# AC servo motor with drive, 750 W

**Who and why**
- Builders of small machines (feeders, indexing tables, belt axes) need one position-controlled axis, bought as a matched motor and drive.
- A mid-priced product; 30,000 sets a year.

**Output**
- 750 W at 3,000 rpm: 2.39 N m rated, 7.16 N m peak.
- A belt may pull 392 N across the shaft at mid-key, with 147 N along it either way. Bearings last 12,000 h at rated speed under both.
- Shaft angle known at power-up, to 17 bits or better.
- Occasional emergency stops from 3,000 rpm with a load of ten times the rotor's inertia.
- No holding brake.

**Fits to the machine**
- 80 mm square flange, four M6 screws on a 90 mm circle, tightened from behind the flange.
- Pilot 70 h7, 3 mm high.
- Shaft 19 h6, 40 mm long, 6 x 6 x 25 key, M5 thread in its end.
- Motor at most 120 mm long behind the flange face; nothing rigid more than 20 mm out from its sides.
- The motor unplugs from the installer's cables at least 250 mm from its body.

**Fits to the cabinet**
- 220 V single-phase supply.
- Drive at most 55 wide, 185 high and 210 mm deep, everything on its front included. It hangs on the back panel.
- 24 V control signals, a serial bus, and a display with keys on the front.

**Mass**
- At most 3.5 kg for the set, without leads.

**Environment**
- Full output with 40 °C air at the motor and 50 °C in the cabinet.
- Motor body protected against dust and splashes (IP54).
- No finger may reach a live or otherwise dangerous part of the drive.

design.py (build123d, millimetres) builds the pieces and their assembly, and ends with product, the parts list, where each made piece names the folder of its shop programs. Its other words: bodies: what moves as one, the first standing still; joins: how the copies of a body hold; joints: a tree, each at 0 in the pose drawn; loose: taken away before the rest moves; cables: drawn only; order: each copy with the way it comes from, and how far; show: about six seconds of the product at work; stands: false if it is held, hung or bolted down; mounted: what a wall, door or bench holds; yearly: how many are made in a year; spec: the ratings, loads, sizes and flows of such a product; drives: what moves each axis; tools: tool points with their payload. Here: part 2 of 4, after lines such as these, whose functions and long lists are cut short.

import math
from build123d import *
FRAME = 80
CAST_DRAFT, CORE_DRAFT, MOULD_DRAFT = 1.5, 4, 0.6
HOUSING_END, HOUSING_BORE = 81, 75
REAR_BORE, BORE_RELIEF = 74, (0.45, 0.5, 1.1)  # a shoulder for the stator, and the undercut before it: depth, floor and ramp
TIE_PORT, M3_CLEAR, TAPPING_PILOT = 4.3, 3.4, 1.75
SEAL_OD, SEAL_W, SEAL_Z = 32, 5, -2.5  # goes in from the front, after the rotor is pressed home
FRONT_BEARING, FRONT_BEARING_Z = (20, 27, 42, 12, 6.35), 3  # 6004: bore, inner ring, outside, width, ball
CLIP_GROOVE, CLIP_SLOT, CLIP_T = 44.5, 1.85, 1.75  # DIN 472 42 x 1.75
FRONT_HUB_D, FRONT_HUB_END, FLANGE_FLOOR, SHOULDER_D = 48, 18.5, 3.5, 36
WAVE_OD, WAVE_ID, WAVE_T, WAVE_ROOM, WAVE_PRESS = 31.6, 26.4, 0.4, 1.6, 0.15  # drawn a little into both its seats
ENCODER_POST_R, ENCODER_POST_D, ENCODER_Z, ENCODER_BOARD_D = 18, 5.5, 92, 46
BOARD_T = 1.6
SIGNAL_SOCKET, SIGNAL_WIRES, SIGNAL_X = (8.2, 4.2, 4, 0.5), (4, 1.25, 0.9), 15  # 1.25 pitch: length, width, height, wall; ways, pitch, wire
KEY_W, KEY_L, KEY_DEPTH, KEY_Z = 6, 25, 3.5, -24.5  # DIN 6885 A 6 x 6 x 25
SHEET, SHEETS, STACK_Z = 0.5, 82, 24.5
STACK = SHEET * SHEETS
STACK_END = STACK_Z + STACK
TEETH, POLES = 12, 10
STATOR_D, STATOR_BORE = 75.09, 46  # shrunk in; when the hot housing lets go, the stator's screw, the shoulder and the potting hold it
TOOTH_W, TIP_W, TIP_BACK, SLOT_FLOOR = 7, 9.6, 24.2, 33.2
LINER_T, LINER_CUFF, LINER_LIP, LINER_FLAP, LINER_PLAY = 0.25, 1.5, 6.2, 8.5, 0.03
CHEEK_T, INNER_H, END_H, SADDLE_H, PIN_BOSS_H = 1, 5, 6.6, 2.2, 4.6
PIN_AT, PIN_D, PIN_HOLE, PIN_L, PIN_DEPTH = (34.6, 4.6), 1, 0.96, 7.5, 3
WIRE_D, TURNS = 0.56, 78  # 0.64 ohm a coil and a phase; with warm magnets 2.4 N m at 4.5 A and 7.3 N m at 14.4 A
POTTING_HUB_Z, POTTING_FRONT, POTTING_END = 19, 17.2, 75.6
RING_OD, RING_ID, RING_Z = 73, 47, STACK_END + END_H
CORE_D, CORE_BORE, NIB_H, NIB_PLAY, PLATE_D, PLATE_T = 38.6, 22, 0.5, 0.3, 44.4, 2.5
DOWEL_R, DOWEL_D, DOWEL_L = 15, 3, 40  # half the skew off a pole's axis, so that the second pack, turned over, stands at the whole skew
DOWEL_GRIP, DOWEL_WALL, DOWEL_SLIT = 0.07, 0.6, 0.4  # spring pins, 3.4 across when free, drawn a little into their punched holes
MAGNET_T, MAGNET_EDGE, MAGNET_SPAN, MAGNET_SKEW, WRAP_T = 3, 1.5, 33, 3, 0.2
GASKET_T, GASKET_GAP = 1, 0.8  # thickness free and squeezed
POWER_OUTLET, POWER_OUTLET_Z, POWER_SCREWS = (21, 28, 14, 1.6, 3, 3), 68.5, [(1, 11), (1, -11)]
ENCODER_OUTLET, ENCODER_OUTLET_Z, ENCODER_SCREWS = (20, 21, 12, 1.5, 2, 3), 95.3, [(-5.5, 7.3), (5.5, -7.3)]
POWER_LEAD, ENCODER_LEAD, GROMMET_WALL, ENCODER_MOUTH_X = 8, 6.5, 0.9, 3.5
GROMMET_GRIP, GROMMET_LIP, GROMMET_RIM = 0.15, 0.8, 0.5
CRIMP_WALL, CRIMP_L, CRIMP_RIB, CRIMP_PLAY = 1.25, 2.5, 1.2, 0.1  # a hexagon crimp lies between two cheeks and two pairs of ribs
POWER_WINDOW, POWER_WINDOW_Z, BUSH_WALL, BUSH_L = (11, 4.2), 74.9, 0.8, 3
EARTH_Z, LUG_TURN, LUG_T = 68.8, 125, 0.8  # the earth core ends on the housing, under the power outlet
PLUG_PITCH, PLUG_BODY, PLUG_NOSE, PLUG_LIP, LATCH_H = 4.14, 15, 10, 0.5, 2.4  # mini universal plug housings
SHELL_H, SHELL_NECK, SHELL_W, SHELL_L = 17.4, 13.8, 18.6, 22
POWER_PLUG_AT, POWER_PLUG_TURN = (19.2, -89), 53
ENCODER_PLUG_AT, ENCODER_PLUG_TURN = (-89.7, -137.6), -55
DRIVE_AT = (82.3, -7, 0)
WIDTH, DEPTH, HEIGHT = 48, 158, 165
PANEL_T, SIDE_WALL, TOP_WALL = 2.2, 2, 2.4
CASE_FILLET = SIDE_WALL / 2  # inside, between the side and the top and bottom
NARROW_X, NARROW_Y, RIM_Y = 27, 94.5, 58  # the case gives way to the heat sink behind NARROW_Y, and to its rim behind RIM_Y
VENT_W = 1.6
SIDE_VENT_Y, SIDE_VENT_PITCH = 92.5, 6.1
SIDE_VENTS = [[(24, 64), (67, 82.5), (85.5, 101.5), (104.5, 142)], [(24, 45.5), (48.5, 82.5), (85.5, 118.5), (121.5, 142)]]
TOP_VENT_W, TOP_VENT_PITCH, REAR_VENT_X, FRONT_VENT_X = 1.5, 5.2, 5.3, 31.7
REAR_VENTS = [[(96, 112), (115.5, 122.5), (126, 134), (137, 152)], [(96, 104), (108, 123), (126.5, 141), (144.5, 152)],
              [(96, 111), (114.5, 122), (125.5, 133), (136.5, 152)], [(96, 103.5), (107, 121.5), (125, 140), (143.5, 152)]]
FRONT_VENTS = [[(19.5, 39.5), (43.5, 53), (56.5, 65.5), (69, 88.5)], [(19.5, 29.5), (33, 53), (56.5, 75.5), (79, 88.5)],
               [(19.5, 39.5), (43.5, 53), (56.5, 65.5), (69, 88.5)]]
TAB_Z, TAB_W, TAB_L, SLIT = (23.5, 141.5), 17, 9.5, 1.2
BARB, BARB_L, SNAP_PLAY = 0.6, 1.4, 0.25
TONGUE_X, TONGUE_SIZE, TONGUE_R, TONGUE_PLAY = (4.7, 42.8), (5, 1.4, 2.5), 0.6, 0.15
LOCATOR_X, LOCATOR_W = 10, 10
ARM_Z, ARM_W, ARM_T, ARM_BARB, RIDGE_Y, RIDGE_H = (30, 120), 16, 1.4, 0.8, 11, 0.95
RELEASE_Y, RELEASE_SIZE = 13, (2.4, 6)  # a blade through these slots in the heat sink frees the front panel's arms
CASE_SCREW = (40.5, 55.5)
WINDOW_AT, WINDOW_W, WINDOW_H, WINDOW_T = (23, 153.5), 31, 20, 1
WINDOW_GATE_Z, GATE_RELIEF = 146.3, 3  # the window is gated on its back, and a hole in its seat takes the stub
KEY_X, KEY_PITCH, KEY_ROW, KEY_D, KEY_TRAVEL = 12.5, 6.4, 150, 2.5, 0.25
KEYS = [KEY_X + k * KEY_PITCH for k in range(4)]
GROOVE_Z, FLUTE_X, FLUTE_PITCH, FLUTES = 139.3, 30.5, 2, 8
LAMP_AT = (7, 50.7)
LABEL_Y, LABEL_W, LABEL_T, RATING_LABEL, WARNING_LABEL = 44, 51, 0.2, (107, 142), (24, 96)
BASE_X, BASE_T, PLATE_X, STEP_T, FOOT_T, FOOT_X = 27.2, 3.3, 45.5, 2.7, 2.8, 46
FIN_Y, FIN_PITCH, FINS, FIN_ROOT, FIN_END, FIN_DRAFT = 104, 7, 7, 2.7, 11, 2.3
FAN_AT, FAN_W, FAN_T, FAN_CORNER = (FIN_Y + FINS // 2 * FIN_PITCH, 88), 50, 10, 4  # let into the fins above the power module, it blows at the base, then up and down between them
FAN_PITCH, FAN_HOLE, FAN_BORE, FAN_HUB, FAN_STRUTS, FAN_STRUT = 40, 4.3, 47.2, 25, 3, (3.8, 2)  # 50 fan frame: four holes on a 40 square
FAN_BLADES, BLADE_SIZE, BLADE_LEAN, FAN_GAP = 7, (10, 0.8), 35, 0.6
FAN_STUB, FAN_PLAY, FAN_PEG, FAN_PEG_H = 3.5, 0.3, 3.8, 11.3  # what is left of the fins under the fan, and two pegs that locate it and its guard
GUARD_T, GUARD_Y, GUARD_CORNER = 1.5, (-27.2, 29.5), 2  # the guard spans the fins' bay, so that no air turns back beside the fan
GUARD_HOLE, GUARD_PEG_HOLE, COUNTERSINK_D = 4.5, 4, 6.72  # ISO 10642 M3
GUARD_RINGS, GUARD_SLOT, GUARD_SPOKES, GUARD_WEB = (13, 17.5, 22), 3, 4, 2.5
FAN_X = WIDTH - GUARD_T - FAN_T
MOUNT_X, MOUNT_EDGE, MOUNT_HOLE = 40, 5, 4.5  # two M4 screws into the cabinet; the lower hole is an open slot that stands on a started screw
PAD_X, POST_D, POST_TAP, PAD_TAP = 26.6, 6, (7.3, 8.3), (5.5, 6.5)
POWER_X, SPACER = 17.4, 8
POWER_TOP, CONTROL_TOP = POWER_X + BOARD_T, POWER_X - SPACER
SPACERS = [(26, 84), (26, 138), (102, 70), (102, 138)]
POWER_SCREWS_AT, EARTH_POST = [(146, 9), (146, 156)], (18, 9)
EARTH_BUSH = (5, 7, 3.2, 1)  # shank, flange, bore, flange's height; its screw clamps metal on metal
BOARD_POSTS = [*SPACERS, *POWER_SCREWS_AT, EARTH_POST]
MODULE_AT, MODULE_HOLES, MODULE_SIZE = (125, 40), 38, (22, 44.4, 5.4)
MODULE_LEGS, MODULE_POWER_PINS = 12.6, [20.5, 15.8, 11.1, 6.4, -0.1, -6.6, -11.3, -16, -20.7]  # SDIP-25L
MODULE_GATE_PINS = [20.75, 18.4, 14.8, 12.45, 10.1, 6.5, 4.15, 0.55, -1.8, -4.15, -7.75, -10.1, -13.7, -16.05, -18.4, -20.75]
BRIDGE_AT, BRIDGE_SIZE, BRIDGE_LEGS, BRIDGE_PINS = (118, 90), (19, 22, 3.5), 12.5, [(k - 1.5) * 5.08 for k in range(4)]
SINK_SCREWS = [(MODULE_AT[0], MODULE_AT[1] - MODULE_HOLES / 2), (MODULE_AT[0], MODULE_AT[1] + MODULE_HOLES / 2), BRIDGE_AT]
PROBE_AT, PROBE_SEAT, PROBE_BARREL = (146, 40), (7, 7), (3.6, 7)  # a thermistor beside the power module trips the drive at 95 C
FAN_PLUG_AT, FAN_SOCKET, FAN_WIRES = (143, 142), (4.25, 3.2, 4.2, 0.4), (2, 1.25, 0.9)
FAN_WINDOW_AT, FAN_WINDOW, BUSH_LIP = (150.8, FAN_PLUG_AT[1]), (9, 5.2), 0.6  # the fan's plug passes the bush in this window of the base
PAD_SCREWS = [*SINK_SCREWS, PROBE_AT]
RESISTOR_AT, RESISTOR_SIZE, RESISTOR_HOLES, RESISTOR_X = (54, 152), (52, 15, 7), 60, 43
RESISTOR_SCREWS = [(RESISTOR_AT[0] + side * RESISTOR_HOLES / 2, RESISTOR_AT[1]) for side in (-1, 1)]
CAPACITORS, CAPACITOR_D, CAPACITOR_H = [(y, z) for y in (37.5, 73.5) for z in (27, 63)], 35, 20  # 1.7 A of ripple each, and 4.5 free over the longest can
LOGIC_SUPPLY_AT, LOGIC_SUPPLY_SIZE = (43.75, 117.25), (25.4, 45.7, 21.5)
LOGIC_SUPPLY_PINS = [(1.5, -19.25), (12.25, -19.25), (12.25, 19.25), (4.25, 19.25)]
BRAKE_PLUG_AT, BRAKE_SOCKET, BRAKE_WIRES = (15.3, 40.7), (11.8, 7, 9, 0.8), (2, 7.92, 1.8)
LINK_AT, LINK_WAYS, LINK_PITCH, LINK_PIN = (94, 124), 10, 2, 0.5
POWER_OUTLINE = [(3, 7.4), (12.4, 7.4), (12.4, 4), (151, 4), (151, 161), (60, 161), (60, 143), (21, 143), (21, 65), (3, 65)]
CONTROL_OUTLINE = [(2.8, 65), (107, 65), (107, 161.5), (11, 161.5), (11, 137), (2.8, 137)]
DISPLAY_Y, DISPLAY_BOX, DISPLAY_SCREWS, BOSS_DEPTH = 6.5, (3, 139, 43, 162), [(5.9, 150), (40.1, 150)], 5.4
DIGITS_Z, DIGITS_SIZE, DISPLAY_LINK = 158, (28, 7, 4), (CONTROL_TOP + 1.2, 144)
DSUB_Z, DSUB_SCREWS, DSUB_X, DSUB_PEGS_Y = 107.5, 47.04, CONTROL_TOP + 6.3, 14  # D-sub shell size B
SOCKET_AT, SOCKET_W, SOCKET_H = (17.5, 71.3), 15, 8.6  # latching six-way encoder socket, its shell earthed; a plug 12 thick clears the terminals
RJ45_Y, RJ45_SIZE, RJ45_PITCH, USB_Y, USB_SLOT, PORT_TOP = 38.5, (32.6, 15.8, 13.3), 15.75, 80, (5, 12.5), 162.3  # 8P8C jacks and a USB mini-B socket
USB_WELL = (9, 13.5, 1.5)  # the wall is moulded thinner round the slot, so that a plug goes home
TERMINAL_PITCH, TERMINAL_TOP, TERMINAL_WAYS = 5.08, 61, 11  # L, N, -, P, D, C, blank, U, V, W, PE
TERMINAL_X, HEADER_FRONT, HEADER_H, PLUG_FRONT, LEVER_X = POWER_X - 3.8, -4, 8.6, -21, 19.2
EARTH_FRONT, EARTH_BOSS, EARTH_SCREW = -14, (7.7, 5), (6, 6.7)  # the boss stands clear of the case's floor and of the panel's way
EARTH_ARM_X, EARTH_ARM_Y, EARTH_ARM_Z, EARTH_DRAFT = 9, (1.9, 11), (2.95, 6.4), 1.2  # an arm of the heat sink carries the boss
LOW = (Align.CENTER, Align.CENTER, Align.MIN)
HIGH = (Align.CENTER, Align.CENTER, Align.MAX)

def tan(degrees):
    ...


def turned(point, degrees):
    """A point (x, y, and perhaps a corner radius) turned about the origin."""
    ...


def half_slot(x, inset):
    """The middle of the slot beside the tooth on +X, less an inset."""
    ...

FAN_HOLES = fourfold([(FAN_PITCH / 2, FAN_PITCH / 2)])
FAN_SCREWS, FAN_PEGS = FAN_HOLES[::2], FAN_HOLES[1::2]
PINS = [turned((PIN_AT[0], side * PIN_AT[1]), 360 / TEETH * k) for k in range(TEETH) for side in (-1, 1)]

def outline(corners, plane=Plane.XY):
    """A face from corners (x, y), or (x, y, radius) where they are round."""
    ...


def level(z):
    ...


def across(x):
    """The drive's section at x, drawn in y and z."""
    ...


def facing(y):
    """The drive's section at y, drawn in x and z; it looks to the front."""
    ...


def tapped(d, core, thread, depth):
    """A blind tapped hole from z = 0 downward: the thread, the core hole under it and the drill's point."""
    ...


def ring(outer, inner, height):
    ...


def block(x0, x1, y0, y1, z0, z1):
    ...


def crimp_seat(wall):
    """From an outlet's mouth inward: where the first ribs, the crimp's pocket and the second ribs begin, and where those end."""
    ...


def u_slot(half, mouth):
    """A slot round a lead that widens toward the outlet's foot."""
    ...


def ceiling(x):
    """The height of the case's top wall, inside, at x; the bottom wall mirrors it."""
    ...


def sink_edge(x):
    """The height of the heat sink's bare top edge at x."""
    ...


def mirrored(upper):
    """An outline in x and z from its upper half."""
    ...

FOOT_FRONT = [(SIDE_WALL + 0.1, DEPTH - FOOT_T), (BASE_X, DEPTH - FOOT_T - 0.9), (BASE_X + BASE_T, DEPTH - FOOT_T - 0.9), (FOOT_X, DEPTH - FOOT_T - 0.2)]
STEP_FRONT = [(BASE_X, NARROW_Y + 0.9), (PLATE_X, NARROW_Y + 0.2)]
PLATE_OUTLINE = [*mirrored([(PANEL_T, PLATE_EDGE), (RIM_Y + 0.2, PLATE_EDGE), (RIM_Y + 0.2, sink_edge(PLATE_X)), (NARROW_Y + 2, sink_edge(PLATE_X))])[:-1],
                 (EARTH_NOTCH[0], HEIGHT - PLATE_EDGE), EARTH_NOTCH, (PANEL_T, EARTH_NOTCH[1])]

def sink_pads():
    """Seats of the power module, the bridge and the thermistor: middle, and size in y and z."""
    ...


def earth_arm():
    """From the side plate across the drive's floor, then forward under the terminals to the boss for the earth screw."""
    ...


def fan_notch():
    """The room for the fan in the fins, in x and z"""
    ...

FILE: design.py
def heat_sink_casting(stock=0.0):
    left, under = SIDE_WALL + 0.1, ceiling(SIDE_WALL) - 0.1
    foot = mirrored([(left, under, CASE_FILLET), (LOCATOR_X - LOCATOR_W / 2 + 0.1, under), (LOCATOR_X - LOCATOR_W / 2 + 0.1, HEIGHT), (LOCATOR_X + LOCATOR_W / 2 - 0.1, HEIGHT),
                     (LOCATOR_X + LOCATOR_W / 2 - 0.1, under), (BASE_X, under), (BASE_X, HEIGHT), (FOOT_X, sink_edge(FOOT_X))])
    with BuildPart() as mounting_foot:
        extrude(outline(foot, facing(FOOT_FRONT[1][1])), FOOT_FRONT[1][1] - DEPTH, taper=2.5)
        extrude(outline(FOOT_FRONT + [(FOOT_X, DEPTH), (left, DEPTH)]), HEIGHT, mode=Mode.INTERSECT)
        with BuildSketch(facing(DEPTH)):  # ledges for the case's snap tabs
            with Locations(*[(left, z) for z in TAB_Z]):
                Rectangle(2.4, TAB_W)
        extrude(amount=BARB_L + SNAP_PLAY, taper=5, mode=Mode.SUBTRACT)
        with Locations(facing(DEPTH)):
            with Locations((MOUNT_X, MOUNT_EDGE), (MOUNT_X, HEIGHT - MOUNT_EDGE)):
                Cone(MOUNT_HOLE / 2 + 0.4, MOUNT_HOLE / 2, FOOT_T + 1, align=LOW, mode=Mode.SUBTRACT)
        with BuildSketch(facing(DEPTH)):
            with Locations((MOUNT_X, MOUNT_EDGE)):
                Rectangle(MOUNT_HOLE + 0.7, 2 * MOUNT_EDGE, align=(Align.CENTER, Align.MAX))
        extrude(amount=FOOT_T + 1, taper=5, mode=Mode.SUBTRACT)
    with BuildPart() as sink:
        back = BASE_X + BASE_T
        extrude(outline([FOOT_FRONT[1], STEP_FRONT[0], STEP_FRONT[1], (WIDTH, STEP_FRONT[1][1] + 0.2), (WIDTH, NARROW_Y + STEP_T, 1), (back, NARROW_Y + STEP_T + 0.8, 1.5), FOOT_FRONT[2]]), HEIGHT)
        extrude(outline(mirrored([(BASE_X, HEIGHT), (WIDTH, sink_edge(WIDTH))]), facing(DEPTH)), DEPTH, mode=Mode.INTERSECT)
        add(mounting_foot.part)
        extrude(outline(PLATE_OUTLINE, across(PLATE_X)), WIDTH - PLATE_X, taper=3)
        add(earth_arm())
        with BuildSketch(across(WIDTH)):
            with Locations(*[(RELEASE_Y, z) for z in ARM_Z]):
                RectangleRounded(*RELEASE_SIZE, 1)
        extrude(amount=PLATE_X - WIDTH, taper=6, mode=Mode.SUBTRACT)
        with BuildSketch(across(back)):
            with Locations(*[(FIN_Y + k * FIN_PITCH, HEIGHT / 2) for k in range(FINS)]):
                SlotOverall(HEIGHT - 2 * FIN_END, FIN_ROOT, rotation=90)
        extrude(amount=WIDTH - back, taper=FIN_DRAFT)
        extrude(fan_notch(), FINS * FIN_PITCH / 2, both=True, mode=Mode.SUBTRACT)
        with Locations(across(FAN_X) * Pos(*FAN_AT)):  # the fan's bosses and pegs
            with Locations(*FAN_HOLES):
                Cone(POST_D / 2 + (FAN_X - back) * tan(CAST_DRAFT), POST_D / 2, FAN_X - back, align=HIGH)
            with Locations(*FAN_PEGS):
                Cone(FAN_PEG / 2, FAN_PEG / 2 - FAN_PEG_H * tan(CAST_DRAFT), FAN_PEG_H, align=LOW)
        with BuildSketch(across(BASE_X)):  # the window for its leads
            with Locations(FAN_WINDOW_AT):
                SlotOverall(*FAN_WINDOW, rotation=90)
        extrude(amount=BASE_T, taper=-CORE_DRAFT, mode=Mode.SUBTRACT)
        with Locations(across(back)):  # bosses behind the seats' screws
            with Locations(*PAD_SCREWS):
                Cone(POST_D / 2, POST_D / 2 - 0.3, 4.5, align=LOW)
        for at, size in sink_pads():
            with BuildSketch(across(BASE_X)):
                with Locations(at):
                    RectangleRounded(*size, 2)
            extrude(amount=PAD_X - stock - BASE_X, taper=10)
        for y, z in BOARD_POSTS:  # the boards' posts
            height = (BASE_X if y > NARROW_Y else PLATE_X) - POWER_TOP
            with Locations(across(POWER_TOP) * Pos(y, z)):
                Cone(POST_D / 2 - 0.2, POST_D / 2 - 0.2 + height * tan(1.2 if y < NARROW_Y else 2), height, align=LOW)
        with BuildSketch(across(PLATE_X)):  # the braking resistor's seat
            with Locations(RESISTOR_AT):
                RectangleRounded(RESISTOR_HOLES + 8, RESISTOR_SIZE[1], 2)
        extrude(amount=RESISTOR_X - PLATE_X, taper=5)
        with BuildSketch(across(PLATE_X)):  # ridges for the front panel's arms
            with Locations(*[(RIDGE_Y - 1.25, z) for z in ARM_Z]):
                Rectangle(2.5, ARM_W + 2)
        extrude(amount=-RIDGE_H, taper=8)
        with BuildSketch(across(PLATE_X)):  # the lug for the case's screw
            with Locations((CASE_SCREW[1], TOP_WALL + 2.6)):
                RectangleRounded(8, 5.4, 1)
        extrude(amount=CASE_SCREW[0] - 4 - PLATE_X, taper=2)
    return sink.part


def make_heat_sink():
    with BuildPart() as sink:
        add(heat_sink_casting())
        with Locations(*[Location((POWER_TOP, y, z), (0, -90, 0)) for y, z in BOARD_POSTS]):
            add(tapped(3, 2.5, *POST_TAP), mode=Mode.SUBTRACT)
        with Locations(*[Location((PAD_X, y, z), (0, -90, 0)) for y, z in PAD_SCREWS]):
            add(tapped(3, 2.5, *PAD_TAP), mode=Mode.SUBTRACT)
        with Locations(across(FAN_X) * Pos(*FAN_AT)):
            with Locations(*FAN_SCREWS):
                add(tapped(3, 2.5, *PAD_TAP), mode=Mode.SUBTRACT)
        with BuildSketch(across(RESISTOR_X)):
            with Locations(*RESISTOR_SCREWS):
                Circle(1.5)
        extrude(amount=WIDTH - RESISTOR_X, mode=Mode.SUBTRACT)
        with Locations(CASE_SCREW):
            Cylinder(1.5, 10, align=LOW, mode=Mode.SUBTRACT)
        with Locations(facing(EARTH_FRONT) * Pos(*EARTH_SCREW)):
            Hole(2, EARTH_BOSS[1])
    return sink.part


def guard_slots():
    """Rings of slots over the fan's blades, too narrow for a finger."""
    with BuildSketch() as slots:
        for r in GUARD_RINGS[::-1]:
            Circle(r + GUARD_SLOT / 2)
            Circle(r - GUARD_SLOT / 2, mode=Mode.SUBTRACT)
        with PolarLocations(FAN_W / 4, GUARD_SPOKES):
            Rectangle(FAN_W / 2, GUARD_WEB, mode=Mode.SUBTRACT)
        fillet(slots.vertices(), 1)
    return slots.sketch


def make_fan_guard():
    slots = guard_slots()
    with BuildPart() as guard:
        with BuildSketch():
            with Locations((sum(GUARD_Y) / 2, 0)):
                RectangleRounded(GUARD_Y[1] - GUARD_Y[0], FAN_W, GUARD_CORNER)
            add(slots, mode=Mode.SUBTRACT)
            with Locations(*FAN_PEGS):
                Circle(GUARD_PEG_HOLE / 2, mode=Mode.SUBTRACT)
        extrude(amount=GUARD_T)
        with Locations(*[(*at, GUARD_T) for at in FAN_SCREWS]):
            CounterSinkHole(GUARD_HOLE / 2, COUNTERSINK_D / 2, counter_sink_angle=90)
    return guard.part


def make_case():
    with BuildPart() as case:
        extrude(outline(mirrored([(0, HEIGHT, 1), (WIDTH, HEIGHT), (WIDTH, ceiling(WIDTH)), (SIDE_WALL, ceiling(SIDE_WALL), CASE_FILLET)]), facing(DEPTH)), DEPTH - PANEL_T)
        extrude(outline([(WIDTH, RIM_Y), (PLATE_X - 0.2, RIM_Y), (PLATE_X - 0.2, NARROW_Y, 1), (NARROW_X, NARROW_Y), (NARROW_X, DEPTH), (WIDTH, DEPTH)]), HEIGHT, mode=Mode.SUBTRACT)
        with BuildSketch(across(0)):
            for k in range(8):
                for z0, z1 in SIDE_VENTS[k % 2]:
                    with Locations((SIDE_VENT_Y + k * SIDE_VENT_PITCH, (z0 + z1) / 2)):
                        Rectangle(VENT_W, z1 - z0)
            with Locations(*[(DEPTH - TAB_L / 2, z + side * TAB_W / 2) for z in TAB_Z for side in (-1, 1)]):
                Rectangle(TAB_L, SLIT)
        extrude(amount=SIDE_WALL, mode=Mode.SUBTRACT)
        for z in (0, HEIGHT - 3):  # the bottom's vents repeat the top's
            with BuildSketch(level(z)):
                for first, rows in ((REAR_VENT_X, REAR_VENTS), (FRONT_VENT_X, FRONT_VENTS)):
                    for k, row in enumerate(rows):
                        for y0, y1 in row:
                            with Locations((first + k * TOP_VENT_PITCH, (y0 + y1) / 2)):
                                Rectangle(TOP_VENT_W, y1 - y0)
                if not z:
                    with Locations(CASE_SCREW):
                        Rectangle(12, 12, mode=Mode.SUBTRACT)
                with Locations((LOCATOR_X, DEPTH)):
                    Rectangle(LOCATOR_W, 2 * (FOOT_T + 0.7))
            extrude(amount=3, mode=Mode.SUBTRACT)
        with BuildSketch(level(HEIGHT)):
            with Locations((CONTROL_TOP + RJ45_SIZE[2] / 2, RJ45_Y)):
                Rectangle(RJ45_SIZE[2] + 0.8, RJ45_SIZE[0] + 0.4)
            with Locations((CONTROL_TOP + 1.9, USB_Y)):
                Rectangle(*USB_SLOT)
        extrude(amount=-3, mode=Mode.SUBTRACT)
        with BuildSketch(level(HEIGHT)):
            with Locations((CONTROL_TOP + 1.9, USB_Y)):
                RectangleRounded(*USB_WELL[:2], 1)
        extrude(amount=-USB_WELL[2], taper=5, mode=Mode.SUBTRACT)
        for z in TAB_Z:  # barbs behind the heat sink's foot
            extrude(outline([(SIDE_WALL, DEPTH - BARB_L), (SIDE_WALL + 0.2 + BARB, DEPTH - BARB_L), (SIDE_WALL + 0.2 + BARB, DEPTH - BARB_L + 0.3), (SIDE_WALL, DEPTH)], level(z - TAB_W / 2 + 1.5)), TAB_W - 3)
        with BuildSketch(across(SIDE_WALL)):  # ridges for the front panel's arms
            with Locations(*[(RIDGE_Y - 1.25, z) for z in ARM_Z]):
                Rectangle(2.5, ARM_W + 2)
        extrude(amount=RIDGE_H, taper=8)
        with Locations(Location(CASE_SCREW + (0,), (180, 0, 0))):
            CounterSinkHole(M3_CLEAR / 2, 3.4, 4, 90)
    return case.part


def arm_profile(wall, way):
    """A snap arm of the front panel in x and y, beside the wall at that x; way points into the drive."""
    face, catch = RIDGE_H + 0.05, RIDGE_Y + SNAP_PLAY
    steps = [(face, PANEL_T), (face, catch), (RIDGE_H - ARM_BARB, catch), (RIDGE_H - ARM_BARB, catch + 0.5), (face + 0.2, RIDGE_Y + 3), (face + ARM_T - 0.2, RIDGE_Y + 3), (face + ARM_T, PANEL_T)]
    return [(wall + way * x, y) for x, y in steps]


def socket_corners(grow):
    """The encoder socket's shell, a D on its side."""
    (x, z), w, h = SOCKET_AT, SOCKET_W / 2 + grow, SOCKET_H / 2 + grow
    return [(x + w, z - h, 1), (x + w, z + h, 1), (x - w + 2.5, z + h, 1), (x - w, z + h - 2.5, 1), (x - w, z - h + 2.5, 1), (x - w + 2.5, z - h, 1)]


def terminal_z(way):
    return TERMINAL_TOP - way * TERMINAL_PITCH


def make_front_panel():
    socket = outline(socket_corners(0.3))
    top = terminal_z(0) + 3.7
    left, right = POWER_X - HEADER_H - 0.3, POWER_X + 0.3
    terminals = outline([(left, 0), (right, 0), (right, top), (left, top)])  # open below for the earth arm
    with BuildPart() as panel:
        with BuildSketch(facing(PANEL_T)):
            with Locations((WIDTH / 2, HEIGHT / 2)):
                RectangleRounded(WIDTH, HEIGHT, 1.2)
        extrude(amount=PANEL_T, taper=1)
        fillet(panel.faces().sort_by(Axis.Y)[0].edges(), 0.7)
        with BuildSketch(facing(0)):
            with Locations(WINDOW_AT):
                RectangleRounded(WINDOW_W + 0.2, WINDOW_H + 0.2, 0.6)
        extrude(amount=-WINDOW_T, mode=Mode.SUBTRACT)
        with BuildSketch(facing(0)):
            with Locations((WIDTH / 2, GROOVE_Z)):
                Rectangle(WIDTH + 2, 1.4)
        extrude(amount=-0.6, taper=15, mode=Mode.SUBTRACT)
        with BuildSketch(facing(0)):
            with Locations(*[(FLUTE_X + k * FLUTE_PITCH, GROOVE_Z / 2) for k in range(FLUTES)]):
                Rectangle(1, GROOVE_Z - 4)
        extrude(amount=-0.25, taper=30, mode=Mode.SUBTRACT)
        with BuildSketch(facing(0)):
            with Locations((WINDOW_AT[0], DIGITS_Z)):
                Rectangle(*DIGITS_SIZE[:2])
            with Locations(*[(x, KEY_ROW) for x in KEYS]):
                Circle(KEY_D / 2 + 0.4)
            with Locations((WINDOW_AT[0], WINDOW_GATE_Z)):
                Circle(GATE_RELIEF / 2)
            with Locations((DSUB_X, DSUB_Z)):
                RectangleRounded(10.8, DSUB_SCREWS + 1, 1)
                with Locations((0, -DSUB_SCREWS / 2), (0, DSUB_SCREWS / 2)):
                    Circle(3.3)
            add(socket)
            with Locations(SOCKET_AT):
                Rectangle(SOCKET_W + 5.5, 3.6)
            with Locations(LAMP_AT):
                Circle(1)
            add(terminals)
        extrude(amount=-PANEL_T, mode=Mode.SUBTRACT)
        for z in ARM_Z:
            for wall, way in ((SIDE_WALL, 1), (PLATE_X, -1)):
                extrude(outline(arm_profile(wall, way), level(z - ARM_W / 2)), ARM_W)
        with BuildSketch(facing(PANEL_T)):  # tongues that locate it in the case's corners
            for x in TONGUE_X:
                top = ceiling(x - TONGUE_SIZE[0] / 2) - TONGUE_PLAY - TONGUE_SIZE[1] / 2
                with Locations((x, top), *([(x, HEIGHT - top)] if x < EARTH_ARM_X else [])):
                    RectangleRounded(*TONGUE_SIZE[:2], TONGUE_R)
        extrude(amount=-TONGUE_SIZE[2], taper=5)
        with Locations(facing(DISPLAY_Y)):  # the display board's bosses
            with Locations(*DISPLAY_SCREWS):
                Cone(2.2, 2.3, DISPLAY_Y - PANEL_T, align=LOW)
                Cone(TAPPING_PILOT / 2, TAPPING_PILOT / 2 - 0.05, BOSS_DEPTH, align=LOW, mode=Mode.SUBTRACT)
    return panel.part


def make_window():
    with BuildPart() as window:
        with BuildSketch():
            RectangleRounded(WINDOW_W, WINDOW_H, 0.6)
            with Locations(*[(x - WINDOW_AT[0], KEY_ROW - WINDOW_AT[1]) for x in KEYS]):
                Circle(KEY_D / 2 + 0.3, mode=Mode.SUBTRACT)
        extrude(amount=WINDOW_T)
    return window.part


def label(span):
    with BuildPart() as sticker:
        with BuildSketch():
            RectangleRounded(LABEL_W, span[1] - span[0], 1)
        extrude(amount=LABEL_T)
    return sticker.part


def make_rating_label():
    return label(RATING_LABEL)


def make_warning_label():
    return label(WARNING_LABEL)


SHEET_BOX, SHEET_T = (NARROW_Y + 1, 2.5, 153, HEIGHT - 2.5), 0.4
SHEET_HOLES = [p for p in SPACERS + POWER_SCREWS_AT if p[0] > NARROW_Y]


def sheet_corners():
    """The insulating sheet, notched round the fan's bush on the low-voltage side."""
    y0, z0, y1, z1 = SHEET_BOX
    (y, z), (length, width) = FAN_WINDOW_AT, (size / 2 + 2 * BUSH_LIP for size in FAN_WINDOW)
    notch = [(y1, z - length, 1), (y - width, z - length, 2), (y - width, z + length, 2), (y1, z + length, 1)]
    return [(y0, z0, 2), (y1, z0, 2), *notch, (y1, z1, 2), (y0, z1, 2)]


def make_insulating_sheet():
    blank = outline(sheet_corners())
    with BuildPart() as sheet:
        with BuildSketch():
            add(blank)
            for at, (w, h) in sink_pads():
                with Locations(at):
                    RectangleRounded(w + 0.6, h + 0.6, 2, mode=Mode.SUBTRACT)
            with Locations(*SHEET_HOLES):
                Circle(POST_D / 2 + 0.3, mode=Mode.SUBTRACT)
        extrude(amount=SHEET_T)
    return sheet.part


BARRIER_X, BARRIER_BOX, BARRIER_GRIP, BARRIER_WINDOW = 14, (19.5, 61, 109, 144), 4.96, (6, 22)


def make_barrier_sheet():
    """Parts the power board's live side from the control board; it is pushed on over the spacers."""
    y0, z0, y1, z1 = BARRIER_BOX
    with BuildPart() as sheet:
        with BuildSketch():
            with Locations(((y0 + y1) / 2, (z0 + z1) / 2)):
                RectangleRounded(y1 - y0, z1 - z0, 2)
            with Locations(LINK_AT):
                RectangleRounded(*BARRIER_WINDOW, 1, mode=Mode.SUBTRACT)
            with Locations(*SPACERS):
                RegularPolygon(BARRIER_GRIP / 2, 6, major_radius=False, mode=Mode.SUBTRACT)
        extrude(amount=SHEET_T)
    return sheet.part


def bare_board(corners, holes):
    """A circuit board from its corners and its screw holes, (x, y, d)."""
    shape = outline([(x, y, 1) for x, y in corners])
    with BuildPart() as board:
        extrude(shape, BOARD_T)
        for x, y, d in holes:
            with Locations((x, y)):
                Hole(d / 2, 2 * BOARD_T)
    return board.part


def lead_holes(at, d, *offsets):
    return [(at[0] + dx, at[1] + dy, d) for dx, dy in offsets]


# Screws, the driver's way to the module and the bridge, and the thick leads and pegs.
POWER_HOLES = [*[(*p, 3.2) for p in SPACERS + POWER_SCREWS_AT], (*EARTH_POST, EARTH_BUSH[0] + 0.1), *[(*p, 6.4) for p in SINK_SCREWS],
               *[hole for at in CAPACITORS for hole in lead_holes(at, 2, (0, -5), (0, 5))],
               *lead_holes(BRAKE_PLUG_AT, 1.7, (-BRAKE_WIRES[1] / 2, 0), (BRAKE_WIRES[1] / 2, 0)), *lead_holes(BRIDGE_AT, 1.6, *[(-BRIDGE_LEGS, z) for z in BRIDGE_PINS]),
               *lead_holes(MODULE_AT, 1.5, *[(-MODULE_LEGS, z) for z in MODULE_POWER_PINS]), *lead_holes(LOGIC_SUPPLY_AT, 1.5, *LOGIC_SUPPLY_PINS)]
CONTROL_HOLES = [*[(*p, 3.2) for p in SPACERS], *lead_holes((DSUB_PEGS_Y, DSUB_Z), 3.2, (0, -DSUB_SCREWS / 2), (0, DSUB_SCREWS / 2)),
                 *lead_holes((RJ45_Y, PORT_TOP), 3.25, (-14.22, -5.26), (14.22, -5.26)), *lead_holes((RJ45_Y, PORT_TOP), 1.57, (-16, -8.69), (16, -8.69))]
DISPLAY_OUTLINE = [(DISPLAY_BOX[0], DISPLAY_BOX[1]), (DISPLAY_BOX[2], DISPLAY_BOX[1]), (DISPLAY_BOX[2], DISPLAY_BOX[3]), (DISPLAY_BOX[0], DISPLAY_BOX[3])]
DISPLAY_HOLES = [(*p, 2.4) for p in DISPLAY_SCREWS]


def make_power_board():
    return bare_board(POWER_OUTLINE, POWER_HOLES)


def make_control_board():
    return bare_board(CONTROL_OUTLINE, CONTROL_HOLES)


def make_display_board():
    return bare_board(DISPLAY_OUTLINE, DISPLAY_HOLES)


# ---- Bought pieces

def cap_screw(d, length, head, key):
    with BuildPart() as screw:
        Cylinder(d / 2, length, align=HIGH)
        Cylinder(head / 2, d, align=LOW)
        chamfer(screw.edges().sort_by(Axis.Z)[-1], 0.25)
        with BuildSketch(level(d)):
            RegularPolygon(key / 2, 6, major_radius=False)
        extrude(amount=-0.55 * d, mode=Mode.SUBTRACT)
    return screw.part


def pan_screw(d, length, head, height, point=0.0):
    with BuildPart() as screw:
        tip = [(0.2, -length), (d / 2, point - length)] if point else [(d / 2, -length)]
        revolve(outline([(0, -length), *tip, (d / 2, 0), (head / 2, 0), (head / 2, 0.45 * height), (0.3 * head, height), (0, height)], Plane.XZ), Axis.Z)
        with BuildSketch(level(height)):
            Rectangle(0.5 * head, 0.12 * head)
            Rectangle(0.12 * head, 0.5 * head)
        extrude(amount=-0.55 * height, mode=Mode.SUBTRACT)
    return screw.part


def countersunk_screw(length):
    with BuildPart() as screw:
        revolve(outline([(0, 0), (COUNTERSINK_D / 2, 0), (1.5, 1.5 - COUNTERSINK_D / 2), (1.5, -length), (0, -length)], Plane.XZ), Axis.Z)
        with BuildSketch():
            RegularPolygon(1, 6, major_radius=False)
        extrude(amount=-1.2, mode=Mode.SUBTRACT)
    return screw.part


def make_spacer():
    with BuildPart() as spacer:
        with BuildSketch():
            RegularPolygon(2.5, 6, major_radius=False)
        extrude(amount=SPACER)
        Cylinder(1.5, 6, align=HIGH)
        with Locations((0, 0, SPACER)):
            Cylinder(1.5, 6, align=HIGH, mode=Mode.SUBTRACT)
    return spacer.part


def inner_ring(bore, shoulder, outside, width, ball):
    """A bearing's inner ring with its race."""
    with BuildPart() as inner:
        add(ring(shoulder, bore, width))
        chamfer(inner.edges().filter_by(GeomType.CIRCLE).sort_by(SortBy.RADIUS)[:2], 0.3)
        with Locations((0, 0, width / 2)):
            Torus((bore + outside) / 4, ball / 2 + 0.02, mode=Mode.SUBTRACT)
    return inner.part


def outer_ring(bore, shoulder, outside, width, ball):
    """A bearing's outer ring with its row of balls and its two shields."""
    with BuildPart() as outer:
        add(ring(outside, shoulder + 0.6, width))
        chamfer(outer.edges().filter_by(GeomType.CIRCLE).sort_by(SortBy.RADIUS)[-2:], 0.3)
        with Locations((0, 0, width / 2)):
            Torus((bore + outside) / 4, ball / 2)
    return outer.part


def make_lip_seal():
    r, outer = FRONT_BEARING[0] / 2, SEAL_OD / 2
    with BuildPart() as seal:
        revolve(outline([(r + 1.2, 0), (outer - 0.4, 0), (outer, 0.4), (outer, SEAL_W - 0.5), (outer - 0.5, SEAL_W), (outer - 1.5, SEAL_W), (outer - 1.5, 1.5), (r + 2.2, 1.5),
                         (r + 2.2, SEAL_W - 0.4), (r + 1, SEAL_W - 0.4), (r, SEAL_W - 1.4), (r + 1.2, 1.4)], Plane.XZ), Axis.Z)
    return seal.part


def o_ring(bore, cord, width):
    with BuildPart() as rubber:
        Torus((bore + cord) / 2, cord / 2)
    return rubber.part


def make_stator_screw():
    with BuildPart() as screw:
        Cylinder(1.5, 4, align=HIGH)
        chamfer(screw.edges().sort_by(Axis.Z)[0], 0.35)
        with BuildSketch():
            RegularPolygon(0.75, 6, major_radius=False)
        extrude(amount=-1.5, mode=Mode.SUBTRACT)
    return screw.part


def make_dowel():
    with BuildPart() as dowel:
        Cylinder((DOWEL_D + DOWEL_GRIP) / 2, DOWEL_L, align=LOW)
        chamfer(dowel.edges().filter_by(GeomType.CIRCLE), 0.3)
        Hole((DOWEL_D + DOWEL_GRIP) / 2 - DOWEL_WALL, DOWEL_L)
        add(block(0, DOWEL_D, -DOWEL_SLIT / 2, DOWEL_SLIT / 2, 0, DOWEL_L), mode=Mode.SUBTRACT)
    return dowel.part


def make_circlip():
    with BuildPart() as clip:
        with BuildSketch():
            Circle(CLIP_GROOVE / 2)
            with Locations((0, -0.8)):
                Circle(CLIP_GROOVE / 2 - 3.3, mode=Mode.SUBTRACT)
            with Locations((-5.9, -18.1), (5.9, -18.1)):
                Circle(2.6)
                Circle(1.25, mode=Mode.SUBTRACT)
            Rectangle(7.1, CLIP_GROOVE, align=(Align.CENTER, Align.MAX), mode=Mode.SUBTRACT)
        extrude(amount=CLIP_T)
    return clip.part

def make_wave_washer():
    wave, turns = (WAVE_ROOM - WAVE_T) / 2 + WAVE_PRESS, [math.radians(10 * k) for k in range(36)]
    edges = [Edge.make_spline([(d / 2 * math.cos(a), d / 2 * math.sin(a), wave + wave * math.cos(3 * a)) for a in turns], periodic=True) for d in (WAVE_ID, WAVE_OD)]
    with BuildPart() as washer:
        extrude(Face.make_surface_from_curves(*edges), amount=WAVE_T, dir=(0, 0, 1))
    return washer.part


def make_key():
    with BuildPart() as key:
        with BuildSketch():
            SlotOverall(KEY_L, KEY_W)
        extrude(amount=KEY_W)
        chamfer(key.faces().sort_by(Axis.Z)[-1].edges(), 0.3)
    return key.part


def make_magnet():
    r, half = CORE_D / 2, MAGNET_SPAN / 2
    with BuildPart() as magnet:
        with BuildSketch():
            with BuildLine():
                seat = ThreePointArc(turned((r, 0), -half), (r, 0), turned((r, 0), half))
                crown = ThreePointArc(turned((r + MAGNET_EDGE, 0), -half), (r + MAGNET_T, 0), turned((r + MAGNET_EDGE, 0), half))
                Line(seat @ 0, crown @ 0)
                Line(seat @ 1, crown @ 1)
            make_face()
        extrude(amount=STACK / 2 - 0.1)
    return magnet.part


MAGNET_PLACES = [Pos(0, 0, row * (STACK / 2 + 0.1)) * Rot(0, 0, 360 / POLES * k + row * MAGNET_SKEW) for row in (0, 1) for k in range(POLES)]


def make_magnet_wrap():
    """Tape and resin over the magnets' crowns. Drawn as a round sleeve, though it sinks in between them"""
    sleeve, magnet = ring(CORE_D + 2 * (MAGNET_T + WRAP_T), CORE_D + 2 * MAGNET_T - 2, STACK), make_magnet()
    with BuildPart() as wrap:
        add(sleeve)
        with Locations(*MAGNET_PLACES):
            add(magnet, mode=Mode.SUBTRACT)
    return wrap.part


def coil_body(x0, x1):
    """The outside of one tooth's winding about the X axis."""
    half, long = TOOTH_W / 2 + LINER_T, STACK / 2 + SADDLE_H
    with BuildPart() as body:
        for x in (x0, x1):
            side = half_slot(x, 2 * LINER_PLAY + LINER_T) - half
            end = min(side, END_H - SADDLE_H - 0.2)
            with BuildSketch(across(x)):
                RectangleRounded(2 * (half + side), 2 * (long + end), end + 0.7)
        loft(ruled=True)
    return body.part


def make_coil():
    """One tooth's winding, with its two ends led to the terminal pins."""
    x0, x1 = TIP_BACK + LINER_T + 0.1, SLOT_FLOOR - LINER_T - 0.1
    with BuildPart() as coil:
        add(coil_body(x0, x1))
        with BuildSketch(across(x0)):
            RectangleRounded(TOOTH_W + 2 * LINER_T, STACK + 2 * SADDLE_H, 0.7)
        extrude(amount=x1 - x0, mode=Mode.SUBTRACT)
        with BuildSketch(across(x1 - 1)):
            with Locations(*[(side * PIN_AT[1], STACK / 2 + PIN_BOSS_H + 0.35) for side in (-1, 1)]):
                Circle(WIRE_D / 2)
        extrude(amount=PIN_AT[0] - PIN_D / 2 - x1 + 1)
    return coil.part


def potting(corners):
    """Resin round one end of the winding, from the stack's face at z = 0. What runs into the slots and between turns, cheeks and pins is not drawn"""
    x0, x1, x2 = TIP_BACK - LINER_PLAY - CHEEK_T, SLOT_FLOOR + LINER_PLAY, PIN_AT[0] + 1.3
    section = [(0, 0), (x2, 0), (x2, END_H), (x1, END_H), (x0 + CHEEK_T, INNER_H), (0, INNER_H)]
    with BuildPart() as end_turns:
        extrude(outline(section, Plane.XZ), x2, both=True)
        extrude(outline([(0, 0), (x2, -half_slot(x2, 0)), (x2, half_slot(x2, 0))]), END_H, mode=Mode.INTERSECT)
        Cylinder(math.hypot(*PIN_AT) + 1.3, END_H, align=LOW, mode=Mode.INTERSECT)
    with BuildPart() as resin:
        revolve(outline(corners, Plane.XZ), Axis.Z)
        with PolarLocations(0, TEETH):
            add(end_turns.part, mode=Mode.SUBTRACT)
    return resin.part


def make_front_potting():
    r, outer, hub, face = STATOR_BORE / 2, HOUSING_BORE / 2, STACK_Z - POTTING_HUB_Z, STACK_Z - POTTING_FRONT
    return potting([(r, 0), (outer, 0), (outer, face), (FRONT_HUB_D / 2 + 5, face), (FRONT_HUB_D / 2 + 1, hub), (r, hub)])


def make_rear_potting():
    """It buries the ring board and its pins, and leaves a pocket in which the cores are soldered on."""
    r, outer, face, top = STATOR_BORE / 2, REAR_BORE / 2, POTTING_END - STACK_END, END_H + BOARD_T
    pocket = [(0, 9), (29.5, 9), (32, 3.3), (outer + 1, 3.3)]
    with BuildPart() as resin:
        add(potting([(r, 0), (outer, 0), (outer, face), (r, face)]))
        with Locations((0, 0, END_H)):
            add(ring(RING_OD, RING_ID, BOARD_T), mode=Mode.SUBTRACT)
        with Locations(*[(x, y, top) for x, y in PINS]):
            Cylinder(PIN_D / 2, PIN_BOSS_H - PIN_DEPTH + PIN_L - top, align=LOW, mode=Mode.SUBTRACT)
        extrude(outline(pocket + [(x, -y) for x, y in pocket[::-1]], level(top)), face - top, mode=Mode.SUBTRACT)
    return resin.part


def disc(d, height):
    with BuildPart() as part:
        Cylinder(d / 2, height, align=LOW)
    return part.part


def brick(length, width, height):
    with BuildPart() as part:
        with BuildSketch():
            RectangleRounded(length, width, 0.4)
        extrude(amount=height)
    return part.part


def make_earth_lug():
    with BuildPart() as lug:
        with BuildSketch():
            Circle(2.8)
            Rectangle(9, 3, align=(Align.MIN, Align.CENTER))
            Circle(1.6, mode=Mode.SUBTRACT)
        extrude(amount=LUG_T)
        with Locations(Location((7, 0, 1.5), (0, 90, 0))):
            Cylinder(1.5, 4)
            Cylinder(0.8, 4, mode=Mode.SUBTRACT)
    return lug.part


def make_probe():
    """A thermistor, potted in the barrel of a ring terminal."""
    d, length = PROBE_BARREL
    with BuildPart() as probe:
        with BuildSketch():
            Circle(3)
            Rectangle(3, 6, align=(Align.CENTER, Align.MIN))
            Circle(1.6, mode=Mode.SUBTRACT)
        extrude(amount=LUG_T)
        with Locations(Location((0, 4.5, d / 2), (-90, 0, 0))):
            Cylinder(d / 2, length, align=LOW)
    return probe.part


def make_earth_bush():
    shank, flange, bore, height = EARTH_BUSH
    with BuildPart() as bush:
        Cylinder(flange / 2, height, align=LOW)
        Cylinder(shank / 2, BOARD_T, align=HIGH)
        Hole(bore / 2, 2 * BOARD_T)
    return bush.part


def grommet(lead, wall, mouth):
    """Slides into the slot of a wall that lies below z = 0, and grips its lead."""
    neck, lean = lead / 2 + GROMMET_WALL, 0.2
    slot, rim = u_slot(neck, mouth), u_slot(neck + GROMMET_RIM, mouth)
    with BuildPart() as bush:
        extrude(slot, -wall - lean)
        extrude(rim, GROMMET_RIM)
        extrude(level(-wall - lean) * rim, -GROMMET_LIP)
        Cone(neck + GROMMET_RIM / 2, neck - GROMMET_RIM / 2, 2, align=LOW)
        Hole(lead / 2 - GROMMET_GRIP, 2 * wall + 2)
    return bush.part


def crimp_ring(lead, wall):
    """Crimped to a hexagon on its lead. The dents that it makes in the sheath are not drawn"""
    with BuildPart() as crimp:
        with BuildSketch(level(-crimp_seat(wall)[1] - CRIMP_PLAY)) as hexagon:
            RegularPolygon(lead / 2 + CRIMP_WALL, 6, major_radius=False, rotation=30)
            fillet(hexagon.vertices(), 2)
            Circle(lead / 2, mode=Mode.SUBTRACT)
        extrude(amount=-CRIMP_L)
    return crimp.part


def make_core_bush():
    """Lines the housing's window, below z = 0."""
    with BuildPart() as bush:
        with BuildSketch():
            SlotOverall(*POWER_WINDOW, rotation=90)
            SlotOverall(*(size - 2 * BUSH_WALL for size in POWER_WINDOW), rotation=90, mode=Mode.SUBTRACT)
        extrude(amount=-BUSH_L)
    return bush.part


def lead_plug(ways):
    """A square plug housing along X, its wire entries at x = 0 and its latch toward +Y."""
    side = ways * PLUG_PITCH + 1.5
    with BuildPart() as plug:
        with BuildSketch(across(0)):
            RectangleRounded(side, side, 0.6)
        extrude(amount=PLUG_BODY)
        with BuildSketch(across(0)):
            RectangleRounded(side + 2 * PLUG_LIP, side + 2 * PLUG_LIP, 0.6)
        extrude(amount=1.2)
        with BuildSketch(across(PLUG_BODY)):
            with GridLocations(PLUG_PITCH, PLUG_PITCH, ways, ways):
                RectangleRounded(3.6, 3.6, 0.6)
        extrude(amount=PLUG_NOSE)
        for x, depth in ((0, 6), (PLUG_BODY + PLUG_NOSE, -7)):
            with BuildSketch(across(x)):
                with GridLocations(PLUG_PITCH, PLUG_PITCH, ways, ways):
                    Circle(1.15)
            extrude(amount=depth, mode=Mode.SUBTRACT)
        y = side / 2
        extrude(outline([(10, y), (13, y), (13, y + 1.2), (18, y + 1.2), (18, y + 0.6), (19.5, y + 1.4), (19.5, y + LATCH_H), (5, y + LATCH_H), (5, y + 1.5), (10, y + 1.3)], level(-1.7)), 3.4)
    return plug.part


SHELL_GRIP, SHELL_SCREW = 3, (-15, 6)
SHELL_RIB_D, SHELL_RIB_L, SHELL_PLAY = 6.5, 2, 0.1  # a rib between the screws squeezes the sleeved lead, and the plug has play so that the halves shut


def make_shell_half():
    """One of two like halves that close over the encoder plug's end and its lead."""
    back, plug = SHELL_GRIP - SHELL_L, (3 * PLUG_PITCH + 1.5) / 2 + SHELL_PLAY
    with BuildPart() as half:
        extrude(outline([(back, 0), (SHELL_GRIP, 0), (SHELL_GRIP, SHELL_W / 2, 0.8), (-4, SHELL_W / 2 - 0.5, 4), (-11, SHELL_NECK / 2, 4), (back, SHELL_NECK / 2, 0.8)], level(-SHELL_H / 2)), SHELL_H)
        extrude(outline([(SHELL_GRIP, 0), (SHELL_GRIP, plug), (-4, plug), (-10, 4.5), (-10, 0)], level(-plug)), 2 * plug, mode=Mode.SUBTRACT)
        add(block(-0.05, 1.25, 0, plug + PLUG_LIP + 0.05, -plug - PLUG_LIP - 0.05, plug + PLUG_LIP + 0.05), mode=Mode.SUBTRACT)
        with BuildSketch(across(back)):
            Circle(ENCODER_LEAD / 2 + 0.5)
        extrude(amount=SHELL_L / 2, mode=Mode.SUBTRACT)
        x, z = SHELL_SCREW
        with BuildSketch(across(x - SHELL_RIB_L / 2)):
            Rectangle(SHELL_NECK / 2, SHELL_NECK, align=(Align.MIN, Align.CENTER))
            Circle(SHELL_RIB_D / 2, mode=Mode.SUBTRACT)
        extrude(amount=SHELL_RIB_L)
        with Locations(facing(SHELL_NECK / 2) * Pos(x, z) * Rot(180, 0, 0)):
            CounterBoreHole(1.2, 2.25, 2.5, SHELL_NECK)
        with Locations(facing(0) * Pos(x, -z)):
            Hole(0.9, SHELL_NECK)
    return half.part


def make_power_module():
    """A 25-pin power module with its back on z = 0 and its legs down to the board."""
    width, length, thick = MODULE_SIZE
    with BuildPart() as module:
        Box(width, length, thick, align=HIGH)
        with Locations((0, -MODULE_HOLES / 2), (0, MODULE_HOLES / 2)):
            Hole(1.6, 2 * thick)
        for side, pins, leg in ((-1, MODULE_POWER_PINS, 1.2), (1, MODULE_GATE_PINS, 0.6)):
            for z in pins:
                x, floor = side * MODULE_LEGS, POWER_TOP - PAD_X
                extrude(outline([(side * width / 2, -2.5), (x + side * 0.25, -2.5), (x + side * 0.25, floor), (x - side * 0.25, floor), (x - side * 0.25, -3), (side * width / 2, -3)],
                                facing(z + leg / 2)), leg)
    return module.part


def make_bridge():
    length, width, thick = BRIDGE_SIZE
    with BuildPart() as bridge:
        Box(length, width, thick, align=HIGH)
        Hole(1.65, 2 * thick)
        for z in BRIDGE_PINS:
            x, floor = -BRIDGE_LEGS, POWER_TOP - PAD_X
            extrude(outline([(-length / 2, -1.5), (x - 0.25, -1.5), (x - 0.25, floor), (x + 0.25, floor), (x + 0.25, -2), (-length / 2, -2)], facing(z + 0.6)), 1.2)
    return bridge.part


def make_capacitor():
    with BuildPart() as capacitor:
        Cylinder(CAPACITOR_D / 2, CAPACITOR_H, align=LOW)
        fillet(capacitor.edges().sort_by(Axis.Z)[-1], 1.2)
    return capacitor.part


def make_braking_resistor():
    with BuildPart() as resistor:
        with BuildSketch():
            RectangleRounded(RESISTOR_HOLES + 7, RESISTOR_SIZE[1], 2)
            with GridLocations(RESISTOR_HOLES, 0, 2, 1):
                Circle(M3_CLEAR / 2, mode=Mode.SUBTRACT)
        extrude(amount=1.5)
        Box(*RESISTOR_SIZE, align=LOW)
    return resistor.part


def make_fan_frame():
    """The outlet, with the struts that carry the motor, lies on z = 0; the leads leave along the strut on +x."""
    ways, pitch, _ = FAN_WIRES
    with BuildPart() as frame:
        with BuildSketch():
            RectangleRounded(FAN_W, FAN_W, FAN_CORNER)
            Circle(FAN_BORE / 2, mode=Mode.SUBTRACT)
            with Locations(*FAN_HOLES):
                Circle(FAN_HOLE / 2, mode=Mode.SUBTRACT)
        extrude(amount=FAN_T)
        with BuildSketch():
            Circle(FAN_HUB / 2)
            with PolarLocations(FAN_W / 4, FAN_STRUTS):
                Rectangle(FAN_BORE / 2, FAN_STRUT[0])
        extrude(amount=FAN_STRUT[1])
        add(block(FAN_HUB / 2 - 1, FAN_W / 2, -ways * pitch / 2, ways * pitch / 2, 0, pitch), mode=Mode.SUBTRACT)
    return frame.part


def make_fan_rotor():
    """Its blades are drawn flat"""
    middle, height = (FAN_STRUT[1] + FAN_T) / 2, FAN_T - FAN_STRUT[1] - 2 * FAN_GAP
    with BuildPart() as rotor:
        with Locations((0, 0, middle)):
            with PolarLocations((FAN_HUB + FAN_BORE) / 4, FAN_BLADES):
                Box((FAN_BORE - FAN_HUB) / 2 + 3, *BLADE_SIZE, rotation=(BLADE_LEAN, 0, 0))
            Cylinder(FAN_HUB / 2, height)
            Cylinder(FAN_BORE / 2 - FAN_GAP, height, mode=Mode.INTERSECT)
    return rotor.part


def make_fan_bush():
    """Lines the window in the heat sink's base, with a lip on each face."""
    with BuildPart() as bush:
        with BuildSketch():
            SlotOverall(*FAN_WINDOW, rotation=90)
        extrude(amount=BASE_T, taper=-CORE_DRAFT)
        with BuildSketch(level(-BUSH_WALL), level(BASE_T)):
            SlotOverall(*(size + 2 * BUSH_LIP for size in FAN_WINDOW), rotation=90)
        extrude(amount=BUSH_WALL)
        with BuildSketch(level(-BUSH_WALL)):
            SlotOverall(*(size - 2 * BUSH_WALL for size in FAN_WINDOW), rotation=90)
        extrude(amount=BASE_T + 2 * BUSH_WALL, mode=Mode.SUBTRACT)
    return bush.part


def pin_header(columns, rows, pin):
    with BuildPart() as header:
        Box(columns * LINK_PITCH, rows * LINK_PITCH, 2, align=LOW)
        with GridLocations(LINK_PITCH, LINK_PITCH, columns, rows):
            Box(LINK_PIN, LINK_PIN, 2 + pin, align=LOW)
    return header.part


def pin_socket(columns, rows, height):
    with BuildPart() as socket:
        Box(columns * LINK_PITCH + 0.4, rows * LINK_PITCH + 0.4, height, align=LOW)
        with Locations((0, 0, height)):
            with GridLocations(LINK_PITCH, LINK_PITCH, columns, rows):
                Box(LINK_PIN, LINK_PIN, height - 1, align=HIGH, mode=Mode.SUBTRACT)
    return socket.part


def d_shape(length, width):
    return outline([(-width / 2, -length / 2 + width * tan(10), 2), (width / 2, -length / 2, 2), (width / 2, length / 2, 2), (-width / 2, length / 2 - width * tan(10), 2)])


def make_dsub():
    """The flange's face lies on z = 0, and the shell points to +z."""
    with BuildPart() as dsub:
        Box(12.6, 53, 0.8, align=HIGH)
        with Locations((0, 0, -0.8)):
            Box(12.6, 42, 15, align=HIGH)
            Box(12.6, 53, 5, align=HIGH)
        extrude(d_shape(39.2, 7.9), 6)
        extrude(d_shape(38.2, 6.9), 6, mode=Mode.SUBTRACT)
        with Locations((0, -DSUB_SCREWS / 2), (0, DSUB_SCREWS / 2)):
            Cylinder(1.42, 5.8, align=HIGH, mode=Mode.SUBTRACT)
    return dsub.part


def make_dsub_insert():
    with BuildPart() as insert:
        extrude(d_shape(38.2, 6.9), 6.1)
        with BuildSketch(level(6.1)):
            for row, ways in ((-1, 14), (0, 15), (1, 15)):
                with Locations((row * 1.98, (0, 0.57, -0.57)[row + 1])):
                    with GridLocations(0, 2.29, 1, ways):
                        Circle(0.55)
        extrude(amount=-4, mode=Mode.SUBTRACT)
    return insert.part


def make_jack_screw():
    with BuildPart() as screw:
        with BuildSketch():
            RegularPolygon(2.4, 6, major_radius=False)
        extrude(amount=5.5)
        Cylinder(1.42, 5, align=HIGH)
        with Locations((0, 0, 5.5)):
            Hole(1.2, 4.5)
    return screw.part


def make_encoder_socket():
    with BuildPart() as socket:
        extrude(outline(socket_corners(0), facing(16)), 17)
        extrude(outline(socket_corners(-0.7), facing(7)), 8, mode=Mode.SUBTRACT)
        add(block(CONTROL_TOP, CONTROL_TOP + 3, 7, 16, SOCKET_AT[1] - 3, SOCKET_AT[1] + 3))
    return socket.part


def make_encoder_socket_insert():
    with BuildPart() as insert:
        extrude(outline(socket_corners(-0.7), facing(7)), 4)
        add(block(SOCKET_AT[0] - 3.5, SOCKET_AT[0] + 4, 0, 3, SOCKET_AT[1] - 0.8, SOCKET_AT[1] + 0.8))
    return insert.part


def jack_mouths():
    """Two 8P8C mouths in the plane of the jack's face, their latches toward the board."""
    mouth = [(4.9, 5.95), (11.7, 5.95), (11.7, -5.95), (4.9, -5.95), (4.9, -3.1), (3.2, -3.1), (3.2, -2), (1.4, -2), (1.4, 2), (3.2, 2), (3.2, 3.1), (4.9, 3.1)]
    return [outline([(x, y + side * RJ45_PITCH / 2) for x, y in mouth]) for side in (-1, 1)]


def make_rj45():
    length, deep, high = RJ45_SIZE
    with BuildPart() as jack:
        add(block(0, high, -length / 2, length / 2, -deep, 0))
        for mouth in jack_mouths():
            extrude(mouth, -12, mode=Mode.SUBTRACT)
    return jack.part


def make_usb():
    with BuildPart() as usb:
        add(block(0, 3.9, -3.85, 3.85, -9.2, 0))
        add(block(0.4, 3.5, -3.45, 3.45, -6.5, 0), mode=Mode.SUBTRACT)
        add(block(2, 3, -2.5, 2.5, -6.5, -1))
    return usb.part


def make_terminal_header():
    top, bottom = terminal_z(0) + 3.5, terminal_z(TERMINAL_WAYS - 1) - 3.5
    with BuildPart() as header:
        add(block(POWER_X - HEADER_H, POWER_X, HEADER_FRONT, HEADER_FRONT + 12, bottom, top))
        for first, ways in ((0, 6), (7, 4)):
            add(block(TERMINAL_X - 3.3, TERMINAL_X + 2.8, HEADER_FRONT, HEADER_FRONT + 8, terminal_z(first + ways - 0.5), terminal_z(first - 0.5)), mode=Mode.SUBTRACT)
    return header.part


def terminal_plug(ways, skirt):
    """A spring-clamp plug whose first way lies on z = 0; the skirt covers the blank way between the two plugs."""
    top, bottom = TERMINAL_PITCH / 2, (0.5 - ways) * TERMINAL_PITCH
    left, right = TERMINAL_X - 3.3, LEVER_X + 3.2
    with BuildPart() as plug:
        extrude(outline([(left, HEADER_FRONT), (left, PLUG_FRONT, 0.8), (right, PLUG_FRONT, 0.8), (right, HEADER_FRONT - 3, 5), (POWER_X, HEADER_FRONT)], level(bottom - skirt)), top - bottom + skirt)
        add(block(TERMINAL_X - 3.3, TERMINAL_X + 2.8, HEADER_FRONT, HEADER_FRONT + 7.5, bottom, top))
        with BuildSketch(facing(PLUG_FRONT)):
            for k in range(ways):
                with Locations((TERMINAL_X, -k * TERMINAL_PITCH)):
                    Circle(1.8)
                with Locations((LEVER_X, -k * TERMINAL_PITCH)):
                    Rectangle(3, 3.2)
        extrude(amount=-8, mode=Mode.SUBTRACT)
    return plug.part


def make_lever():
    """The tool that opens a spring clamp; its toe stands in a slot of the plug."""
    with BuildPart() as lever:
        extrude(outline([(5, -1.6), (5, 1.6), (-5.5, 1.6, 1), (-6.5, 17, 1), (-9.3, 17, 1), (-9.3, -1.6, 3.5)], across(-1.5)), 3)
    return lever.part


def make_terminal_link():
    with BuildPart() as link:
        with Locations(facing(0)):
            with Locations((0, 0), (0, -TERMINAL_PITCH)):
                Cylinder(1.8, 7, align=HIGH)
        with BuildSketch(facing(0)):
            with Locations((0, -TERMINAL_PITCH / 2)):
                SlotOverall(TERMINAL_PITCH + 4.5, 2, rotation=90)
        extrude(amount=2.5)
    return link.part


def make_charge_lamp():
    x, z = LAMP_AT
    with BuildPart() as lamp:
        with Locations(facing(7.5) * Pos(x, z)):
            Cylinder(1.5, 5, align=LOW)
        extrude(outline([(x - 1.5, 7.5), (x + 1.5, 7.5), (x + 1.5, 10), (POWER_X, 10), (POWER_X, 15), (x - 1.5, 15)], level(z - 2.2)), 4.4)
    return lamp.part


def wire_socket(length, width, height, wall):
    """A shrouded board connector on z = 0 that opens upward."""
    with BuildPart() as socket:
        Box(length, width, height, align=LOW)
        with Locations((0, 0, height)):
            Box(length - 2 * wall, width - 2 * wall, height - 2 * wall, align=HIGH, mode=Mode.SUBTRACT)
    return socket.part


def wire_plug(length, width, height, wall, ways, pitch, wire):
    """Its crimp housing as plugged, with an entry for each wire."""
    with BuildPart() as plug:
        with Locations((0, 0, 2 * wall)):
            Box(length - 2 * wall, width - 2 * wall, height - 2 * wall, align=LOW)
        with Locations((0, 0, height)):
            Box(length, width, 1.5, align=LOW)
        with Locations((0, 0, height + 1.5)):
            with GridLocations(pitch, 0, ways, 1):
                Hole(wire / 2 + 0.05, 3)
    return plug.part


def make_switch_body():
    with BuildPart() as body:
        Box(4.5, 4.5, 3, align=LOW)
        with Locations((0, 0, 3)):
            Hole(KEY_D / 2 + 0.05, 1.5)
    return body.part


# ---- Where things stand

MOTOR = Plane((0, 0, FRAME / 2), x_dir=(-1, 0, 0), z_dir=(0, 1, 0)).location
DRIVE = Pos(*DRIVE_AT)
FLIP = Rot(180, 0, 0)
POWER_SEAT = MOTOR * Plane((FRAME / 2, 0, POWER_OUTLET_Z), x_dir=(0, 0, -1), z_dir=(1, 0, 0)).location
ENCODER_SEAT = MOTOR * Plane((FRAME / 2, 0, ENCODER_OUTLET_Z), x_dir=(0, 0, -1), z_dir=(1, 0, 0)).location
POWER_HOOD, ENCODER_HOOD = POWER_SEAT * Pos(0, 0, GASKET_GAP), ENCODER_SEAT * Pos(0, 0, GASKET_GAP)
POWER_PLUG = Pos(*POWER_PLUG_AT, PLUG_PITCH + 0.75 + LATCH_H) * Rot(0, 0, POWER_PLUG_TURN) * Rot(-90, 0, 0)
ENCODER_PLUG = Pos(*ENCODER_PLUG_AT, SHELL_H / 2) * Rot(0, 0, ENCODER_PLUG_TURN)
LUG = POWER_SEAT * Pos(POWER_OUTLET_Z - EARTH_Z, 0) * Rot(0, 0, LUG_TURN)
SIGNAL_PLUG = MOTOR * (across(SIGNAL_X) * Pos(0, ENCODER_Z + BOARD_T + SIGNAL_SOCKET[1] / 2))
BRAKE_PLUG = DRIVE * (across(POWER_TOP) * Pos(*BRAKE_PLUG_AT))
PROBE = DRIVE * (across(PAD_X) * Pos(*PROBE_AT)) * Rot(0, 180, 0)
